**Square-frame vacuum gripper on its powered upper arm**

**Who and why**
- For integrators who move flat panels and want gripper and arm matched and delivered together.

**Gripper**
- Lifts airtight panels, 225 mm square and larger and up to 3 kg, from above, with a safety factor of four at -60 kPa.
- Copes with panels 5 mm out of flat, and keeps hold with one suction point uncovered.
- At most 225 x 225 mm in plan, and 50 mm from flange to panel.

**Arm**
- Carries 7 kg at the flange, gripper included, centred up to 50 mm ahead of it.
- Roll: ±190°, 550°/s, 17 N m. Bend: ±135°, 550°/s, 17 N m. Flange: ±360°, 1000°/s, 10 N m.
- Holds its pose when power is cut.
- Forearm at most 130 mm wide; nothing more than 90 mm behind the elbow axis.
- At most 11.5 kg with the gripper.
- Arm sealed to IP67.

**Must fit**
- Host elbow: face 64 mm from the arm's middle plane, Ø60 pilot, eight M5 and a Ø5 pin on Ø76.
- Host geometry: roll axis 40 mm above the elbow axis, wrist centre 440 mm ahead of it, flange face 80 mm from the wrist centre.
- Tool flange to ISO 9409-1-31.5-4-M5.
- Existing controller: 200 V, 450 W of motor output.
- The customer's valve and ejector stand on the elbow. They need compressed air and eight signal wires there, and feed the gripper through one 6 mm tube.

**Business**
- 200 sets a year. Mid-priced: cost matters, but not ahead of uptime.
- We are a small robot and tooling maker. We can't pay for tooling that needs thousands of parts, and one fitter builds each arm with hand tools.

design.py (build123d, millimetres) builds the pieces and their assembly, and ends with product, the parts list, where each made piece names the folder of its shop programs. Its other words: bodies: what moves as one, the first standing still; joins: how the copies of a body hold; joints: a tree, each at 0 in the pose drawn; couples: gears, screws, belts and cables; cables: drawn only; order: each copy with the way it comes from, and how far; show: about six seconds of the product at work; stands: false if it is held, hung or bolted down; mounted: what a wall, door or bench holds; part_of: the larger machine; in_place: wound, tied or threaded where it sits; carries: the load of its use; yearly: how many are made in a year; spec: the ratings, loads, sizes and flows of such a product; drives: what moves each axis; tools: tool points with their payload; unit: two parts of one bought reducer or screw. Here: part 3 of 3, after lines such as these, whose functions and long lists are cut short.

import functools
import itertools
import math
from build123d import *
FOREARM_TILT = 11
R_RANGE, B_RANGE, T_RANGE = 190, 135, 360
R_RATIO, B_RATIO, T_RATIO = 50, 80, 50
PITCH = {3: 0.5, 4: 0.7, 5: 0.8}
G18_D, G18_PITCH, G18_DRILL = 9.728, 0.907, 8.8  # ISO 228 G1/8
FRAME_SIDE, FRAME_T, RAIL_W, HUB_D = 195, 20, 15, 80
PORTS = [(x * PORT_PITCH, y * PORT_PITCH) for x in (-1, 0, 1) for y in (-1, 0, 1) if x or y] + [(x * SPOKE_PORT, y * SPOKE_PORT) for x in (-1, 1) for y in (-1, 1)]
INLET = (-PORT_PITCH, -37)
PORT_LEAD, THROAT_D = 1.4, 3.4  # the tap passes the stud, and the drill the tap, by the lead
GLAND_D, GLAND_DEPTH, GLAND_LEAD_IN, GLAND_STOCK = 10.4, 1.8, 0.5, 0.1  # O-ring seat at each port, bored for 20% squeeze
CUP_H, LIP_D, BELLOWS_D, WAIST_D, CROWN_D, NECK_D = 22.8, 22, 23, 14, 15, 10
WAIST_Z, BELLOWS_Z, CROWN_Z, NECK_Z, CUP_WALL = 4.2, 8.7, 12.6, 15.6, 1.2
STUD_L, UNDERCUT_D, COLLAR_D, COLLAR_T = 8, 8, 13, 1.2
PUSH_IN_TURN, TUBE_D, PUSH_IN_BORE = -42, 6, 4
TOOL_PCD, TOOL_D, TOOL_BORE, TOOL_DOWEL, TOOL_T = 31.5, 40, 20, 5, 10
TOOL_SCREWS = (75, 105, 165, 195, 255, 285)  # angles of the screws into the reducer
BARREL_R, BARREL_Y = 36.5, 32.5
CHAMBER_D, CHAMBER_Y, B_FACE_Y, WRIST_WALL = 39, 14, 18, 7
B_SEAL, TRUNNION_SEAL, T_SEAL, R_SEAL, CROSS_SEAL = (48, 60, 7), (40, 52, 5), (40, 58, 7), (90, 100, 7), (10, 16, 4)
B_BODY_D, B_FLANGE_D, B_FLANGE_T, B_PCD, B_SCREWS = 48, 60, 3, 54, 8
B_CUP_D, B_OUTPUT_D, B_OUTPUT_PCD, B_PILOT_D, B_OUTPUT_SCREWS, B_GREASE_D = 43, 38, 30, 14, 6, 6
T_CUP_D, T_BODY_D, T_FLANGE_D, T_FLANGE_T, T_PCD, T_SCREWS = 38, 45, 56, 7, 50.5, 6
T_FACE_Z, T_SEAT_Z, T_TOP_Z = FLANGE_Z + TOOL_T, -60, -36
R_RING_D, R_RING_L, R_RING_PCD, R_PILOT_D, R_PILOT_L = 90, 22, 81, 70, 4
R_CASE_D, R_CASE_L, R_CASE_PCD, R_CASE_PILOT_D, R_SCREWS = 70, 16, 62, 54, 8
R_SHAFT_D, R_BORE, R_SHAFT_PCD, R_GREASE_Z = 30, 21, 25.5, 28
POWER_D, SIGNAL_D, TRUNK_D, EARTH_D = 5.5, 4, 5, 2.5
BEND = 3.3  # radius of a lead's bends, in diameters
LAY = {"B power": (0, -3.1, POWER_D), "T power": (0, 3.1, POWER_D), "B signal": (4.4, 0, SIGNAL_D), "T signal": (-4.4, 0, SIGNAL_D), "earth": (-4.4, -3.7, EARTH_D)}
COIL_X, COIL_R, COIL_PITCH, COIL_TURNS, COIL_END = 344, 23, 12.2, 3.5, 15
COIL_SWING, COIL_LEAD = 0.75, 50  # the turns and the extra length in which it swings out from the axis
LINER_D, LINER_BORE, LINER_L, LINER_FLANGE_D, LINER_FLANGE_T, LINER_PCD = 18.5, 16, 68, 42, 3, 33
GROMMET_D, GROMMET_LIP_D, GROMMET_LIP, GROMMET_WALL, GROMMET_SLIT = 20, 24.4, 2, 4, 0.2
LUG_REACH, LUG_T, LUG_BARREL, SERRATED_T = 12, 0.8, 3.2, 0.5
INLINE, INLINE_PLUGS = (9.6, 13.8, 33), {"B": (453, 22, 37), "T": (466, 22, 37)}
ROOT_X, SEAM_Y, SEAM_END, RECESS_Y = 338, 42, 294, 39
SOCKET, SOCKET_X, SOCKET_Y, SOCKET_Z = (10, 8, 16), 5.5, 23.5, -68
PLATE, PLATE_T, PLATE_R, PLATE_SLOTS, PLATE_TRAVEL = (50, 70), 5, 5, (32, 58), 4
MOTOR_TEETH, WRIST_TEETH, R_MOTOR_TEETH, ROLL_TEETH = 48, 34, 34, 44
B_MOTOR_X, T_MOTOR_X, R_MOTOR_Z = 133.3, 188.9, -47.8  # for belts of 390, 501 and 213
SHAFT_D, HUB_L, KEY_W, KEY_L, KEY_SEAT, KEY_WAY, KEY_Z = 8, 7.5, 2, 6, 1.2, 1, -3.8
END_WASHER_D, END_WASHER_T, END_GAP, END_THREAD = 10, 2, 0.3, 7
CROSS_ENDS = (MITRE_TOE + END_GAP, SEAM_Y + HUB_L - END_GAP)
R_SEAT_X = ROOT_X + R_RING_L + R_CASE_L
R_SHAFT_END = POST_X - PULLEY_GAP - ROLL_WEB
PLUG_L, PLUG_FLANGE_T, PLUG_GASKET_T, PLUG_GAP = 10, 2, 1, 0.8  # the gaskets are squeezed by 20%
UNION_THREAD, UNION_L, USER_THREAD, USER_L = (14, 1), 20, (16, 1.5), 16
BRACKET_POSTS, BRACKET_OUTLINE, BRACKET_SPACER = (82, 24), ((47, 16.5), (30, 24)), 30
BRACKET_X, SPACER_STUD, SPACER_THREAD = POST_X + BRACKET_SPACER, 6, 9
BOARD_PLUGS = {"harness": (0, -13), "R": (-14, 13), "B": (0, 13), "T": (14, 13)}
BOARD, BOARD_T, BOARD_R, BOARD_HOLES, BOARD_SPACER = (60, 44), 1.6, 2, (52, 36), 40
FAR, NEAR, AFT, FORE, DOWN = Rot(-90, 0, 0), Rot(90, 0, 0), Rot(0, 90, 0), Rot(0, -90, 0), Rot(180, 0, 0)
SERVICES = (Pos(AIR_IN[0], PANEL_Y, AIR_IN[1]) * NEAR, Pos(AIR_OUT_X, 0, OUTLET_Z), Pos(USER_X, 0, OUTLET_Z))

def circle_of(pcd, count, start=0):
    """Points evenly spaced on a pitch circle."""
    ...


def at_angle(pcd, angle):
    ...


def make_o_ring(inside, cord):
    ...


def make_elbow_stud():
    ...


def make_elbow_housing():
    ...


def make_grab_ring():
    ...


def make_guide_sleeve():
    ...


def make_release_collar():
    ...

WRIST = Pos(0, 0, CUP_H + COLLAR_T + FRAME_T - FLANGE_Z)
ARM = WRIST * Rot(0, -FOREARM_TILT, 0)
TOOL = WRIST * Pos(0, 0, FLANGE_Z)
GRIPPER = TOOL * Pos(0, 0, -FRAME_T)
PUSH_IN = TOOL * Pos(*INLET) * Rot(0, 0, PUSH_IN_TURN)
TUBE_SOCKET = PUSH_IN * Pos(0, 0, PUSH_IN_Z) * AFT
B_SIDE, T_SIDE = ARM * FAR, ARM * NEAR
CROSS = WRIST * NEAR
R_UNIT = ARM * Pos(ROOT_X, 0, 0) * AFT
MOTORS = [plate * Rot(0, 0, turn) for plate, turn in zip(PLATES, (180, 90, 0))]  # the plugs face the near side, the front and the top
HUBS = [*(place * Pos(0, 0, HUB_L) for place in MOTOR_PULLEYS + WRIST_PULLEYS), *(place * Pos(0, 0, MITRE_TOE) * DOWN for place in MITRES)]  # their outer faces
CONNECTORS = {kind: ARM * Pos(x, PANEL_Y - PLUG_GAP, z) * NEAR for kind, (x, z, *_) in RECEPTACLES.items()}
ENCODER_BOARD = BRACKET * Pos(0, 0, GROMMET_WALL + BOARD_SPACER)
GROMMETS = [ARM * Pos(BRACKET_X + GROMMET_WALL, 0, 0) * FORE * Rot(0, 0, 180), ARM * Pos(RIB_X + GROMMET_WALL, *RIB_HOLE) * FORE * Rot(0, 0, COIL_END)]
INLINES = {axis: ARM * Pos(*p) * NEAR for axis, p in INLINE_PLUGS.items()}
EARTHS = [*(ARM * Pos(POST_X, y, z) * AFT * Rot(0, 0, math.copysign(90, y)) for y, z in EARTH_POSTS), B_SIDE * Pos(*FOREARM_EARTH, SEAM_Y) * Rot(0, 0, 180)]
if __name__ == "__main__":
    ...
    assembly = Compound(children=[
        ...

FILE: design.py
        PUSH_IN * make_elbow_stud(),  # Elbow stud-1
        PUSH_IN * make_elbow_housing(),  # Elbow housing-1
        TUBE_SOCKET * Pos(0, 0, 7.75) * make_o_ring(TUBE_D, 1.5),  # Tube seal-1
        TUBE_SOCKET * make_grab_ring(),  # Grab ring-1
        TUBE_SOCKET * make_guide_sleeve(),  # Guide sleeve-1
        TUBE_SOCKET * make_release_collar(),  # Release collar-1
    ])


# ================================================================ product
def point(place, *xyz):
    return list((place * Pos(*xyz)).position)


def way(place, *xyz):
    return list((place * Pos(*xyz)).position - place.position)


def copies(name, last, first=1):
    return [f"{name}-{k}" for k in range(first, last + 1)]


def hinge(name, on, moves, place, **more):
    return {"name": name, "type": "hinge", "on": on, "moves": moves, "at": point(place, 0, 0, 0), "axis": way(place, 0, 0, 1), **more}


def holes(d, places, start, end):
    return [{"male": False, "d": d, "pitch": PITCH[d], "from": [*p, start], "to": [*p, end]} for p in places]


def end_thread(tip):
    return holes(3, [(0, 0)], tip, tip - END_THREAD)


def stud(d, pitch, length):
    return [{"male": True, "d": d, "pitch": pitch, "from": [0, 0, 0], "to": [0, 0, -length]}]


def made(folder, material, finish, **more):
    return {"folder": folder, "material": material, "finish": finish, **more}


def bought(name, material, finish, grams, **more):
    return {"bought": name, "material": material, "finish": finish, "grams": grams, **more}


def put(names, place, direction=1, travel=40):
    """A step of the order: the copies come in along the z of place."""
    return {"put": [names] if isinstance(names, str) else names, "from": way(place, 0, 0, direction), "travel": travel}


def motor_parts(k):
    return [f"Motor {part}-{k}" for part in ("stator", "brake", "encoder")]


def hub_steps(name, k):
    """Key, hub, end washer and end screw."""
    hub = HUBS[k - 1]
    return [put(f"Shaft key-{k}", hub * AFT, 1, 10), put(name, hub, 1, 20), put(f"End washer-{k}", hub, 1, 10), put(f"End screw-{k}", hub, 1, 15)]


def hub_parts(k):
    return [f"Shaft key-{k}", f"End washer-{k}", f"End screw-{k}"]


def motor_group(axis, k, *more):
    motor = MOTORS[k - 1]
    return {"group": f"{axis} motor", "steps": [
        {"put": [f"Motor plate-{k}"]}, put(motor_parts(k) + [f"Motor rotor-{k}"], motor, -1), put(copies("Motor screw", 2 * k, 2 * k - 1), motor, -1, 100),
        *hub_steps(MOTOR_PULLEY[axis], k), *more]}


def cable(d, finish, *runs):
    return {"d": d, "finish": finish, "through": [station for run in runs for station in run]}


def via(body, xyz, heading):
    """A point that a cable passes, and the way it runs there."""
    return [body, point(ARM, *xyz), way(ARM, *heading.normalized())]


def run(body, d, *points):
    """A lead of diameter d along straight lines, with round bends at their corners."""
    points = [Vector(p) for p in points]
    stations = [via(body, points[0], points[1] - points[0])]
    for before, corner, after in zip(points, points[1:], points[2:]):
        a, b = (corner - before).normalized(), (after - corner).normalized()
        reach = BEND * d * math.tan(math.radians(a.get_angle(b) / 2))
        stations += [via(body, corner - a * reach, a), via(body, corner + b * reach, b)]
    return [*stations, via(body, points[-1], points[-1] - points[-2])]


def end_at(place):
    return (ARM.inverse() * place).position


def leaving(place, reach):
    """The end of a lead, and its first corner along the z of place."""
    return [end_at(place), end_at(place * Pos(0, 0, reach))]


def entering(place, reach):
    return leaving(place, reach)[::-1]


def coil(turns):
    """The bundle's section so many turns from the liner; its x points away from the roll axis."""
    def middle(t):
        s = min(t / COIL_SWING, 1)
        z, y = at_angle(2, COIL_END + 360 * (COIL_TURNS - t))
        return Vector(COIL_X - COIL_PITCH * t - COIL_LEAD * math.sin(s * math.pi / 2), 0, 0) + Vector(0, y, z) * COIL_R * s * s * (3 - 2 * s), Vector(0, y, z)

    here, outward = middle(turns)
    heading = (middle(turns + 1e-5)[0] - here).normalized()
    return Plane(here, x_dir=outward - heading * outward.dot(heading), z_dir=heading)


def in_grommet(k, lead, front):
    """Where a lead leaves a grommet, toward the wrist or toward the elbow."""
    return GROMMETS[k] * Pos(*LAY[lead][:2]) * (Pos(0, 0, GROMMET_WALL + GROMMET_LIP) if front else Pos(0, 0, -GROMMET_LIP) * DOWN)


def through_roll(lead):
    """From the casing's grommet through the liner and round the coil to the forearm's grommet."""
    steps = [k / 16 for k in range(2, round(16 * COIL_TURNS) + 1) if k < 16 * COIL_SWING or k % 2 == 0]
    path = [[coil(t + ahead).from_local_coords(LAY[lead][:2]) for ahead in (0, 0.001)] for t in steps]
    forward, start = Vector(-1, 0, 0), end_at(in_grommet(0, lead, True))
    return [via("casing", start, forward), via("forearm", (R_SEAT_X - R_CASE_L, start.Y, start.Z), forward), *(via("forearm", a, b - a) for a, b in path),
            via("forearm", end_at(in_grommet(1, lead, False)), forward)]


def to_wrist(lead, finish, in_casing, reaches, in_forearm):
    """One of the five leads that pass the roll axis; reaches: how far it runs straight behind the first grommet and ahead of the second."""
    d = LAY[lead][2]
    return cable(d, finish, run("casing", d, *in_casing, *entering(in_grommet(0, lead, False), reaches[0])), through_roll(lead),
                 run("forearm", d, *leaving(in_grommet(1, lead, True), reaches[1]), *in_forearm))


def in_casing(d, finish, *points):
    return cable(d, finish, run("casing", d, *points))


def pole(kind, x, y):
    return CONNECTORS[kind] * Pos(x, y, -PLUG_L) * DOWN


def at_board(plug):
    return ENCODER_BOARD * Pos(*BOARD_PLUGS[plug], BOARD_T + 6)


def at_lug(k):
    return EARTHS[k] * Pos(LUG_REACH, 0, SERRATED_T + LUG_BARREL / 2 + 0.2) * AFT


def at_motor(k, side):
    """A motor's power plug (1) or encoder plug (-1), whose lead leaves toward the shaft's end."""
    return MOTORS[k] * Pos(side * SOCKET_X, SOCKET_Y, SOCKET_Z)


def inner_end(k, length):
    return ARM * SERVICES[k] * Pos(0, 0, -length) * DOWN


POWER, SIGNAL, EARTH, AIR = "orange plastic", "black plastic", "green plastic", "blue plastic"
MOTOR_PULLEY = {"R": "R motor pulley-1", "B": "Motor pulley-1", "T": "Motor pulley-2"}
BLUE, STEEL = "#42459c paint", "steel C45"
SERVO = "AC servo motor 40 mm, 200 V 150 W, 0.48 N m, 6000 rpm, with 24 V brake and absolute encoder"
R_GEAR, B_GEAR, T_GEAR = (f"strain wave reducer unit {text}, crossed-roller output bearing" for text in ("hollow shaft 50:1, 25 N m", "short cup 80:1, 17 N m, sealed input shaft on two ball bearings", "50:1, 10 N m, input shaft on a pilot bearing"))
FITTING = "suction cup fitting G1/8 male, with 1.2 mm flow restrictor and mesh filter"
ELBOW = "swivel push-in elbow G1/8 for 6 mm tube"
G18 = {"d": G18_D, "pitch": G18_PITCH}
B_NOW, B_PLUG_X = 90 - FOREARM_TILT, B_MOTOR_X - SOCKET_Y

product = {
    "name": "Square-frame vacuum gripper on a GP7 upper arm",
    "yearly": 200,
    "part_of": "Yaskawa Motoman GP7 handling robot",
    "stands": False,
    "mounted": ["Elbow casing-1"],  # it bolts to the U axis; base, turret and lower arm are the host
    "pieces": {
        "Gripper frame": made("gripper_frame", "PETG", "#96958a plastic",  # carbon-filled PETG
                              threads=[{"male": False, **G18, "from": [*p, 0], "to": [*p, STUD_L + PORT_LEAD]} for p in PORTS]
                              + [{"male": False, **G18, "from": [*INLET, FRAME_T], "to": [*INLET, FRAME_T - STUD_L - PORT_LEAD]}]),
        "Centring ring": made("centring_ring", "aluminium 6061-T6", "aluminium"),
        "Tool flange": made("tool_flange", STEEL, "nickel"),
        "Wrist housing": made("wrist_housing", "aluminium A356", BLUE),
        "Trunnion": made("trunnion", STEEL, "blackened steel"),
        "Cross shaft": made("cross_shaft", "alloy steel 42CrMo4", "steel"),
        "Forearm": made("forearm", "aluminium A356", BLUE),
        "Side cover": made("side_cover", "aluminium A356", BLUE),
        "Elbow casing": made("elbow_casing", "aluminium A356", BLUE),
        "Rear cover": made("rear_cover", "aluminium A356", BLUE),
        "Cable liner": made("cable_liner", "acetal (POM)", "white plastic"),
        "Motor plate": made("motor_plate", "aluminium 5052-H32", "aluminium"),
        "Harness bracket": made("harness_bracket", "aluminium 5052-H32", "aluminium"),
        "Encoder board": made("encoder_board", "FR4", "green"),
        "Motor stator": bought(SERVO, "steel", "black paint", 385),
        "Motor rotor": bought(SERVO, "steel", "steel", 105, threads=end_thread(PLATE_T + HUB_L - END_GAP)),
        "Motor brake": bought(SERVO, "steel", "dark grey paint", 140),
        "Motor encoder": bought(SERVO, "PBT-GF30", "black plastic", 35),
        "R circular spline": bought(R_GEAR, "steel", "steel", 480, threads=holes(4, circle_of(R_CASE_PCD, R_SCREWS, 22.5), R_RING_L + R_CASE_L, R_RING_L + R_CASE_L - 9)),
        "R flexspline": bought(R_GEAR, "steel", "steel", 670, threads=holes(3, circle_of(LINER_PCD, 3), -R_PILOT_L, 7 - R_PILOT_L)),
        "R wave generator": bought(R_GEAR, "steel", "blackened steel", 220, threads=holes(3, circle_of(R_SHAFT_PCD, 4, 45), R_SHAFT_END - ROOT_X, R_SHAFT_END - ROOT_X - 6)),
        "B circular spline": bought(B_GEAR, "steel", "steel", 110),
        "B flexspline": bought(B_GEAR, "steel", "steel", 85, threads=holes(4, circle_of(B_OUTPUT_PCD, B_OUTPUT_SCREWS), 0, 8)),
        "B wave generator": bought(B_GEAR, "steel", "blackened steel", 65, threads=end_thread(CROSS_ENDS[1] - B_FACE_Y)),
        **{f"B {ring}": bought(B_GEAR, "steel", "steel", grams) for ring, grams in (("lid bearing inner", 2), ("lid bearing outer", 3), ("hub bearing inner", 1.3), ("hub bearing outer", 2.5))},
        "B lid seal": bought(B_GEAR, "rubber NBR", "black rubber", 1.5),
        "T circular spline": bought(T_GEAR, "steel", "steel", 170),
        "T flexspline": bought(T_GEAR, "steel", "steel", 110, threads=holes(3, [at_angle(TOOL_PCD, a) for a in TOOL_SCREWS], 0, 7.5)),
        "T wave generator": bought(T_GEAR, "steel", "blackened steel", 60, threads=end_thread(-CROSS_ENDS[0] - T_FACE_Z)),
        **{f"T hub bearing {ring}": bought(T_GEAR, "steel", "steel", grams) for ring, grams in (("inner", 1.3), ("outer", 2.5))},
        "Mitre gear": bought("spiral mitre gear module 1, 20 teeth, bore 8 with keyway, hardened and ground", "steel", "blackened steel", 15),
        "Mitre shim": bought("shim ring 8x12x0.5", "steel", "steel", 0.2),
        "T shim": bought("shim ring DIN 988 17x24x0.5", "steel", "steel", 0.9),
        "Cross shim": bought("shim ring DIN 988 13x19x0.5", "steel", "steel", 0.6),
        **{name: bought(f"timing pulley HTD 3M, {teeth} teeth, {form}", "aluminium", "aluminium", grams) for name, teeth, form, grams in (
            ("Motor pulley", MOTOR_TEETH, "flanged, bore 8 with keyway", 37), ("R motor pulley", R_MOTOR_TEETH, "flanged, bore 8 with keyway", 18),
            ("Wrist pulley", WRIST_TEETH, "bore 8 with keyway", 16), ("Roll pulley", ROLL_TEETH, "bore 30, four screw holes", 17))},

        "Shaft key": bought("parallel key DIN 6885 A 2x2x6", "steel", "steel", 0.2),
        "End washer": bought("countersunk shaft end washer 10x2 for M3", "steel", "blackened steel", 0.9),
        "R belt": bought("timing belt HTD 213-3M-6", "rubber CR", "black rubber", 3),
        "B belt": bought("timing belt HTD 390-3M-6", "rubber CR", "black rubber", 6),
        "T belt": bought("timing belt HTD 501-3M-6", "rubber CR", "black rubber", 7),
        **{f"Trunnion bearing {ring}": bought("ball bearing 6808-2RS 40x52x7", "steel", "steel", grams) for ring, grams in (("inner", 12), ("outer", 21))},
        **{f"Cross bearing {ring}": {"bought": "BEARING 6800"} for ring in ("inner", "outer")},
        **{f"Pulley bearing {ring}": {"bought": "BEARING 698"} for ring in ("inner", "outer")},
        **{f"T bearing {ring}": bought("ball bearing 628 8x24x8", "steel", "steel", grams) for ring, grams in (("inner", 5), ("outer", 12))},
        **{f"{name} seal": bought("rotary shaft seal {}x{}x{}".format(*size), "rubber NBR", "black rubber", grams)
           for name, size, grams in (("R", R_SEAL, 14), ("B", B_SEAL, 8), ("Trunnion", TRUNNION_SEAL, 6), ("T", T_SEAL, 9), ("Cross", CROSS_SEAL, 1))},
        "Side gasket": bought("O-ring 209x2", "rubber NBR", "black rubber", 2.6),
        "Rear gasket": bought("O-ring 131x2", "rubber NBR", "black rubber", 1.6),
        "Harness connector": bought("flanged circular connector MS3112E22-21P, 21 poles, 1000 V 13 A", "aluminium", "nickel", 45),
        "Signal connector": bought("flanged circular connector MS3112E14-19P, 19 poles, 7.5 A", "aluminium", "nickel", 20),
        "Harness connector gasket": bought("flange gasket for connector shell 22", "rubber NBR", "black rubber", 0.7),
        "Signal connector gasket": bought("flange gasket for connector shell 14", "rubber NBR", "black rubber", 0.5),
        "Air union": bought("bulkhead push-in union M14x1 for 6 mm tube", "brass", "nickel", 24, threads=stud(*UNION_THREAD, 11.5)),
        "User socket": bought("panel socket M12, 8 poles, 30 V 2 A, thread M16x1.5, IP67", "brass", "nickel", 18, threads=stud(*USER_THREAD, 10)),
        "Cable grommet": bought("slit cable clamp grommet, five cables, for a 20 mm hole", "rubber NBR", "black rubber", 3),
        **{f"{name} spacer": bought(f"hexagon spacer M{d}x{length}, male and female", "aluminium", "aluminium", grams,
                                    threads=stud(d, PITCH[d], SPACER_STUD) + holes(d, [(0, 0)], length, length - SPACER_THREAD))
           for name, d, length, grams in (("Bracket", 4, BRACKET_SPACER, 3.3), ("Board", 3, BOARD_SPACER, 2.8))},
        "Hub sleeve": bought("compression limiter 8x5.4x20", "steel", "zinc steel", 4.4),
        "Bellows cup": bought("bellows suction cup 22 mm, silicone 50 Shore A", "silicone", "#fa5a57 rubber", 2),
        "Cup fitting": bought(FITTING, "aluminium", "aluminium", 2, threads=[{"male": True, **G18, "from": [0, 0, GLAND_DEPTH], "to": [0, 0, STUD_L]}]),
        "Mesh filter": bought(FITTING, "stainless steel 304", "stainless steel", 0.1),
        "Port O-ring": {"bought": "ORING 8x1.5"},
        "Elbow stud": bought(ELBOW, "brass", "nickel", 6, threads=[{"male": True, **G18, "from": [0, 0, -GLAND_DEPTH], "to": [0, 0, -STUD_L]}]),
        "Elbow housing": bought(ELBOW, "PBT-GF30", "#45443f plastic", 1.5),
        "Tube seal": bought(ELBOW, "rubber NBR", "black rubber", 0.1),
        "Grab ring": bought(ELBOW, "stainless spring steel 301", "stainless steel", 0.1),
        "Guide sleeve": bought(ELBOW, "brass", "nickel", 0.6),
        "Release collar": bought(ELBOW, "acetal (POM)", "#6cbcf0 plastic", 0.3),
        "Spring pin": bought("slotted spring pin ISO 8752 5x12", "spring steel", "blackened steel", 1.1),
        "Earth lug": bought("ring terminal DIN 46234 4-1", "copper", "tin", 0.6),
        "Earth washer": bought("serrated lock washer DIN 6798 A4.3", "spring steel", "zinc steel", 0.1),
        "Power plug": bought("latched in-line plug pair, 6 poles, 4.2 mm pitch, 600 V 9 A", "PA6", "black plastic", 6),
        "Hub washer": bought("wide washer ISO 7093 5.3x15x1.2", "steel", "zinc steel", 1.4),
        "B output washer": bought("small washer ISO 7092 4.3x8x0.5, 300 HV", "steel", "zinc steel", 0.1),
        "Plate washer": {"bought": "ISO7089 M4"},
        "Cover dowel": {"bought": "ISO2338 3x8"},
        "B dowel": bought("diamond locating pin, head 6 g6 x 6, shank 4 p6 x 4, hardened", "steel", "steel", 1.3),
        "Cheek screw": {"bought": "ISO7380 M3x8"},
        "End screw": {"bought": "ISO10642 M3x8"},
        "Grease plug": {"bought": "ISO4026 M5x5"},
        **{f"{name} screw": {"bought": f"ISO4762 {size}"} for name, size in {
            "Rear cover": "M4x16", "Board": "M3x8", "Connector": "M3x8", "R case": "M4x14", "R output": "M4x30", "Liner": "M3x8", "Roll pulley": "M3x8", "Motor": "M4x10",
            "Plate": "M4x12", "Bracket": "M4x10", "Earth": "M4x8", "Cover": "M3x10", "B output": "M4x10", "T case": "M3x12", "Flange": "M3x12", "Hub": "M5x30"}.items()},
    },
    "bodies": {
        "casing": ["Elbow casing-1"],
        "forearm": ["Forearm-1", "R flexspline-1", "Cable liner-1", "B circular spline-1", "B lid bearing outer-1", "B lid seal-1", "Trunnion-1", "Trunnion bearing inner-1", "B belt-1", "T belt-1",
                    *copies("R output screw", R_SCREWS), *copies("Liner screw", 3), *copies("Cheek screw", 2 * B_SCREWS), "Cross bearing outer-1", "Pulley bearing outer-1", "Cross seal-1", "Cross shim-1",
                    *motor_parts(2), *motor_parts(3), *copies("Motor plate", 3, 2), *copies("Motor screw", 6, 3),
                    *copies("Plate washer", 12, 5), *copies("Plate screw", 12, 5), "Cable grommet-2", "Earth washer-3", "Earth lug-3", "Earth screw-3",
                    *copies("Side gasket", 2), *copies("Side cover", 2), *copies("Cover screw", 12), *copies("Cover dowel", 4)],
        "wrist": ["Wrist housing-1", *copies("Grease plug", 2), "B flexspline-1", "B hub bearing outer-1", "B seal-1", "Trunnion seal-1", "Trunnion bearing outer-1", "T circular spline-1", "T bearing outer-1",
                  "T shim-1", "T seal-1", *copies("B output screw", B_OUTPUT_SCREWS), *copies("B output washer", B_OUTPUT_SCREWS), "B dowel-1", *copies("T case screw", T_SCREWS)],
        "gripper": ["Tool flange-1", "T flexspline-1", "T hub bearing outer-1", "Spring pin-1", "Centring ring-1", "Gripper frame-1", "Elbow stud-1", *copies("Flange screw", 6), *copies("Hub sleeve", 4),
                    *copies("Hub washer", 4), *copies("Hub screw", 4), *copies("Cup fitting", 12), *copies("Mesh filter", 12), *copies("Port O-ring", 13), *copies("Bellows cup", 12)],
        "air elbow": ["Elbow housing-1", "Tube seal-1", "Grab ring-1", "Guide sleeve-1", "Release collar-1"],
        "R input": ["R wave generator-1", "Roll pulley-1", *copies("Roll pulley screw", 4)],
        "B input": ["B wave generator-1", "B lid bearing inner-1", "B hub bearing inner-1", "Wrist pulley-1", *hub_parts(4)],
        "T input": ["T wave generator-1", "Mitre gear-1", "Mitre shim-1", "T bearing inner-1", "T hub bearing inner-1", *hub_parts(6)],
        "T cross shaft": ["Cross shaft-1", "Mitre gear-2", "Mitre shim-2", "Wrist pulley-2", "Cross bearing inner-1", "Pulley bearing inner-1", *hub_parts(5), *hub_parts(7)],
        **{f"{axis} rotor": [f"Motor rotor-{k}", MOTOR_PULLEY[axis], *hub_parts(k)] for k, axis in enumerate("RBT", 1)},
    },
    # Every steel screw, the air unions and the user socket are set with a sealing thread-locker, which also shuts the holes that are tapped through to the outside.
    # The faces of the reducers, the trunnion and the tool flange get liquid gasket. Neither is drawn or listed
    "joins": [
        ["R seal-1", "Elbow casing-1", "press"], ["Cross seal-1", "Trunnion-1", "press"], ["B lid seal-1", "B circular spline-1", "press"], ["Spring pin-1", "Tool flange-1", "press"],
        *([name, "Wrist housing-1", "press"] for name in ("B seal-1", "Trunnion seal-1", "T seal-1", "Trunnion bearing outer-1", "B dowel-1")),
        ["Guide sleeve-1", "Elbow housing-1", "press"], ["Cable grommet-1", "Harness bracket-1", "press"], ["Cable grommet-2", "Forearm-1", "press"],
        *([name, "Gripper frame-1", "press"] for name in copies("Hub sleeve", 4)),
        *([name, "Forearm-1", "press"] for name in copies("Cover dowel", 4)), *([name, "Elbow casing-1", "press"] for name in copies("Cover dowel", 6, 5)),
        *([f"Mesh filter-{k}", f"Cup fitting-{k}", "press"] for k in range(1, 13)),
        *([f"Bellows cup-{k}", f"Cup fitting-{k}", "snap"] for k in range(1, 13)),  # rubber, stretched over the barb
    ],
    "joints": [
        hinge("R", "casing", "forearm", R_UNIT, range=[-R_RANGE, R_RANGE]),
        # The arm's own range; with this gripper on, the controller keeps B within 95 degrees of straight, short of where elbow or frame meets the forearm
        hinge("B", "forearm", "wrist", WRIST * FAR, range=[B_NOW - B_RANGE, B_NOW + B_RANGE]),
        # The arm's own range; with a tube on the gripper's elbow, the controller keeps T within 180 degrees
        hinge("T", "wrist", "gripper", TOOL, range=[-T_RANGE, T_RANGE]),
        hinge("elbow swivel", "gripper", "air elbow", PUSH_IN),  # its own seal keeps it where it is turned
        hinge("R input", "casing", "R input", R_UNIT),
        hinge("R rotor", "casing", "R rotor", MOTORS[0] * DOWN),
        hinge("B input", "forearm", "B input", B_SIDE * Pos(0, 0, RECESS_Y)),
        hinge("B rotor", "forearm", "B rotor", MOTORS[1]),
        hinge("T input", "wrist", "T input", WRIST * Pos(0, 0, T_TOP_Z)),
        hinge("T cross shaft", "wrist", "T cross shaft", CROSS * Pos(0, 0, BARREL_Y)),  # its bearings are in the forearm's trunnion, on the same axis
        hinge("T rotor", "forearm", "T rotor", MOTORS[2]),
    ],
    "couples": [
        *({"follows": f"{axis} input", "drive": axis, "ratio": -ratio, "between": [f"{axis} wave generator-1", f"{axis} flexspline-1"], "unit": True}
          for axis, ratio in (("R", R_RATIO), ("B", B_RATIO), ("T", T_RATIO))),
        {"follows": "R rotor", "drive": "R input", "between": [MOTOR_PULLEY["R"], "Roll pulley-1"], "belt": "R belt-1"},
        {"follows": "B rotor", "drive": "B input", "between": [MOTOR_PULLEY["B"], "Wrist pulley-1"], "belt": "B belt-1"},
        {"follows": "T cross shaft", "drive": "T input", "ratio": 1, "between": ["Mitre gear-2", "Mitre gear-1"]},
        # Bending the wrist turns this belt too, one to one at the cross shaft, and the controller makes up for it
        {"follows": "T rotor", "drive": "T cross shaft", "between": [MOTOR_PULLEY["T"], "Wrist pulley-2"], "belt": "T belt-1"},
    ],
    # 0.48 N m rated and 1.67 peak, through 64.7, 56.7 and 35.4 to 1 at 65%, give 20, 17.7 and 11 N m; the peaks are limited to what the reducers bear.
    # At full speed the motors turn 5930, 5190 and 5900 rpm
    "drives": [
        {"joint": "R", "by": ["Motor stator-1", "Motor rotor-1"], "rated": 17, "peak": 56, "speed": 550, "brake": True},
        {"joint": "B", "by": ["Motor stator-2", "Motor rotor-2"], "rated": 17, "peak": 43, "speed": 550, "brake": True},
        {"joint": "T", "by": ["Motor stator-3", "Motor rotor-3"], "rated": 10, "peak": 23, "speed": 1000, "brake": True, "with": "B"},
    ],
    "tools": [{"on": "Tool flange-1", "at": point(TOOL, 0, 0, 0), "payload_kg": 7}, {"on": "Gripper frame-1", "at": point(GRIPPER, 0, 0, -COLLAR_T - CUP_H), "payload_kg": 3}],
    # Fuses, amplifiers, brake outputs and the two-channel stop, which cuts the 200 V and drops the brakes, are in the controller. Through the harness connector come:
    #   200 V three-phase, 1.6 A rated and 5.6 A peak, and earth, for each motor: its power cable, four ETFE cores of 0.5 mm2, 1.35 across, in a 0.7 jacket
    #   24 V, 0.25 A, for each brake, from an isolated supply that feeds nothing else: two cores of 0.25 mm2 in that cable
    #   protective earth: a lead to its own screw in the casing, and a second lead from the casing through the roll axis to the forearm
    # The circuits that may be touched have the signal connector to themselves:
    #   5 V, 0.45 A, 3.6 V from the backup battery, and three RS-485 pairs: the trunk to the encoder board, and from there a screened cable to each encoder
    #   24 V, 1 A, and six signals for the tool's valve and vacuum switch: a cable to the user socket on the casing
    # Compressed air passes from the panel to the union on the casing, where the user's valve and ejector stand. The gripper has no electrics. Its 6 mm tube is the user's too,
    # and is clipped to the pads of cover and wrist, with a loop at the wrist; it is left off
    "cables": [
        in_casing(POWER_D, POWER, *leaving(pole("power", -6, -9), 19), (444, -23.5, -53.3), end_at(at_motor(0, 1))),
        in_casing(POWER_D, POWER, *leaving(pole("power", -3, 9), 10.5), *entering(INLINES["B"] * Pos(0, 0, INLINE[2]), 10.5)),
        in_casing(POWER_D, POWER, *leaving(pole("power", 9, 5), 11.5), *entering(INLINES["T"] * Pos(0, 0, INLINE[2]), 11.5)),
        to_wrist("B power", POWER, [*leaving(INLINES["B"] * DOWN, 18.5), (453, 40.5, 0)], (19, 45), [(B_PLUG_X, -6, 33), *entering(at_motor(1, 1), 25)]),
        to_wrist("T power", POWER, [*leaving(INLINES["T"] * DOWN, 18.5), (466, 40.5, 0)], (32, 27.6), [end_at(at_motor(2, 1))]),
        in_casing(TRUNK_D, SIGNAL, *leaving(pole("signal", 3, 0), 17), (497, -36, -16), *entering(at_board("harness"), 17.4)),
        in_casing(SIGNAL_D, SIGNAL, *leaving(at_board("R"), 24), *entering(at_motor(0, -1) * Pos(0, 0, -SOCKET[2]) * DOWN, 16.6)),
        to_wrist("B signal", SIGNAL, [*leaving(at_board("B"), 22), (501, 46, 4), (459.5, 46, -4.4)], (25.5, 6), [(180, -16, 36), (B_PLUG_X, -17, 38), *entering(at_motor(1, -1), 14)]),
        to_wrist("T signal", SIGNAL, [*leaving(at_board("T"), 14), (493, 43, 13), (459.5, 47.5, 4.4)], (25.5, 38.6), [end_at(at_motor(2, -1))]),
        in_casing(SIGNAL_D, SIGNAL, *leaving(pole("signal", -5, 0), 14), (437, -39, -5), (440, -13, 12), *entering(inner_end(2, USER_L), 14)),
        in_casing(EARTH_D, EARTH, *leaving(pole("power", -12, 2), 9), (437, -40, 31), (412, -40, 31), *entering(at_lug(0), 10)),
        to_wrist("earth", EARTH, [*leaving(at_lug(1), 10), (412, 40, 31), (441, 14, 31)], (9, 8.5), [(213.5, -15, 5), (213.5, 20, 5), *entering(at_lug(2), 9)]),
        in_casing(TUBE_D, AIR, *leaving(inner_end(0, UNION_L), 20), (414, -20, 5), *entering(inner_end(1, UNION_L), 10)),
    ],
    "carries": [{"on": copies("Cup fitting", 12), "newtons": 118}],  # twelve cups at -60 kPa
    "spec": {
        "grams": 8900,
        "volts": 200, "watts": 450, "ip": 67,  # the motors' supply and output; brakes and board have their own 24 V and 5 V from the controller
        "mates": [["Gripper frame-1", "PCD 31.5"], ["Gripper frame-1", "G1/8"], ["Tool flange-1", "PCD 31.5"], ["Elbow casing-1", "PCD 76"]],
        "flows": [{"of": "air", "bar": -0.6, "in": point(TUBE_SOCKET, 0, 0, 4), "out": point(GRIPPER, *p, -COLLAR_T - CUP_H + CROWN_Z + 1), "bore": 1.2} for p in PORTS],
    },
    "order": [
        {"put": ["Forearm-1"]}, put(copies("Cover dowel", 2), B_SIDE), put(copies("Cover dowel", 4, 3), T_SIDE),
        # The coiled harness goes in from the root, and its front grommet is closed round it and pressed into the rib, before the motors
        {"put": ["Cable grommet-2"], "path": [way(ARM, -20, 0, 0), way(ARM, 0, 0, -20), way(ARM, 0, 90, 0)]},
        # Dowel, bearing and seals are pressed into the bare wrist housing, with its other face on the anvil
        {"group": "wrist housing", "steps": [
            {"put": ["Wrist housing-1"]}, put("B dowel-1", B_SIDE), put(["Trunnion bearing inner-1", "Trunnion bearing outer-1"], T_SIDE), put("Trunnion seal-1", T_SIDE),
            put("B seal-1", B_SIDE), put("Grease plug-1", FORE), put("Grease plug-2", AFT)]},
        put("@wrist housing", ARM * FORE, 1, 90),
        {"group": "B unit", "steps": [
            {"put": ["B circular spline-1", "B flexspline-1", "B wave generator-1", "B lid bearing inner-1", "B lid bearing outer-1", "B lid seal-1", "B hub bearing inner-1", "B hub bearing outer-1"]},
            *hub_steps("Wrist pulley-1", 4)]},
        put("@B unit", B_SIDE), put(copies("Cheek screw", B_SCREWS), B_SIDE),
        put(copies("B output washer", B_OUTPUT_SCREWS), T_SIDE, 1, 80), put(copies("B output screw", B_OUTPUT_SCREWS), T_SIDE, 1, 80),
        {"group": "T unit", "steps": [
            {"put": ["T circular spline-1", "T flexspline-1", "T wave generator-1", "T hub bearing inner-1", "T hub bearing outer-1"]},
            put("T shim-1", WRIST), put(["T bearing inner-1", "T bearing outer-1"], WRIST), put("Mitre shim-1", WRIST), *hub_steps("Mitre gear-1", 6)]},
        put("@T unit", WRIST, -1, 80), put(copies("T case screw", T_SCREWS), WRIST, -1),
        {"group": "flange", "steps": [{"put": ["Tool flange-1"]}, put("Spring pin-1", WRIST, -1)]},
        put("@flange", WRIST, -1), put(copies("Flange screw", 6), WRIST, -1), put("T seal-1", WRIST, -1),
        {"group": "trunnion", "steps": [
            {"put": ["Trunnion-1"]}, put("Cross seal-1", T_SIDE, -1), put(["Cross bearing inner-1", "Cross bearing outer-1"], T_SIDE, -1),
            put("Cross shim-1", T_SIDE), put(["Pulley bearing inner-1", "Pulley bearing outer-1"], T_SIDE), put("Cross shaft-1", T_SIDE, -1), put("Mitre shim-2", T_SIDE, -1),
            *hub_steps("Mitre gear-2", 7), *hub_steps("Wrist pulley-2", 5)]},
        put("@trunnion", T_SIDE, 1, 50), put(copies("Cheek screw", 2 * B_SCREWS, B_SCREWS + 1), T_SIDE),
        # Each endless belt is hung between its motor pulley's flanges and, with the motor slid in, pushed on to the plain pulley; then it is tensioned in the plate's slots
        motor_group("B", 2, {"put": ["B belt-1"], "in_place": "wound"}), put("@B motor", B_SIDE, 1, 100),
        motor_group("T", 3, {"put": ["T belt-1"], "in_place": "wound"}), put("@T motor", T_SIDE, 1, 100),
        *(put(copies(f"Plate {part}", last, last - 3), side) for side, last in ((B_SIDE, 8), (T_SIDE, 12)) for part in ("washer", "screw")),
        # The harness's tails pass the liner with bare contacts, which are latched into their plugs in the casing once the R belt is on
        {"group": "R unit", "steps": [
            {"put": ["R circular spline-1", "R flexspline-1", "R wave generator-1"]}, put("Roll pulley-1", R_UNIT), put(copies("Roll pulley screw", 4), R_UNIT),
            put("Cable liner-1", R_UNIT, -1, 80), put(copies("Liner screw", 3), R_UNIT, -1)]},
        put("@R unit", R_UNIT), put(copies("R output screw", R_SCREWS), R_UNIT, 1, 80),
        {"group": "casing", "steps": [
            {"put": ["Elbow casing-1"]}, put("R seal-1", R_UNIT, -1), put("Grease plug-3", B_SIDE), put("Grease plug-4", T_SIDE), put(copies("Cover dowel", 6, 5), R_UNIT)]},
        put("@casing", R_UNIT, 1, 80), put(copies("R case screw", R_SCREWS), R_UNIT, 1, 130),
        motor_group("R", 1, {"put": ["R belt-1"], "in_place": "wound"}), put("@R motor", R_UNIT, 1, 120),
        put(copies("Plate washer", 4), R_UNIT, 1, 110), put(copies("Plate screw", 4), R_UNIT, 1, 110),
        *(put(f"Earth {part}-{k}", place, 1, 110) for k, place in enumerate(EARTHS, 1) for part in ("washer", "lug", "screw")),
        put(copies("Bracket spacer", 4), R_UNIT, 1, 110),
        put("Air union-1", T_SIDE), put("Air union-2", ARM), put("User socket-1", ARM),
        {"group": "bracket", "steps": [{"put": ["Harness bracket-1"]}, put("Cable grommet-1", R_UNIT, -1), put(copies("Board spacer", 4), R_UNIT)]},
        put("@bracket", R_UNIT, 1, 80), put(copies("Bracket screw", 4), R_UNIT, 1, 80),
        put(["Harness connector gasket-1", "Signal connector gasket-1"], T_SIDE), put(["Harness connector-1", "Signal connector-1"], T_SIDE), put(copies("Connector screw", 8), T_SIDE),
        put(copies("Power plug", 2), R_UNIT, 1, 60), put("Encoder board-1", R_UNIT), put(copies("Board screw", 4), R_UNIT),
        put("Rear gasket-1", R_UNIT), put("Rear cover-1", R_UNIT), put(copies("Rear cover screw", 4), R_UNIT),
        put("Side gasket-1", B_SIDE), put("Side cover-1", B_SIDE), put(copies("Cover screw", 6), B_SIDE),
        put("Side gasket-2", T_SIDE), put("Side cover-2", T_SIDE), put(copies("Cover screw", 12, 7), T_SIDE),
        # Fittings and elbow are screwed into the print to 0.5 N m; the hub screws bear on their sleeves with 4 N m
        *({"group": f"fitting {k}", "steps": [{"put": [f"Cup fitting-{k}", f"Mesh filter-{k}"]}, put(f"Port O-ring-{k}", WRIST, 1, 10)]} for k in range(1, 13)),
        {"group": "air elbow", "steps": [
            {"put": ["Elbow stud-1", "Elbow housing-1", "Tube seal-1", "Grab ring-1", "Guide sleeve-1", "Release collar-1"]}, put("Port O-ring-13", WRIST, -1, 10)]},
        {"group": "gripper", "steps": [
            {"put": ["Gripper frame-1"]}, put(copies("Hub sleeve", 4), WRIST, 1, 25), *(put(f"@fitting {k}", WRIST, -1, 20) for k in range(1, 13)),
            put(copies("Bellows cup", 12), WRIST, -1, 20), put("@air elbow", WRIST, 1, 20), put("Centring ring-1", WRIST, 1, 20)]},
        put("@gripper", WRIST, -1), put(copies("Hub washer", 4), WRIST, -1), put(copies("Hub screw", 4), WRIST, -1),
    ],
    "show": [
        {"move": {"T": 90}, "seconds": 0.8},
        {"move": {"B": B_NOW}, "seconds": 1},
        {"move": {"R": 100, "B": 140, "T": -90}, "seconds": 1.4},
        {"move": {"B": 20, "R": -95, "T": -180}, "seconds": 1.6},
        {"move": {"B": 0, "R": 0, "T": 0}, "seconds": 1.4},
    ],
}
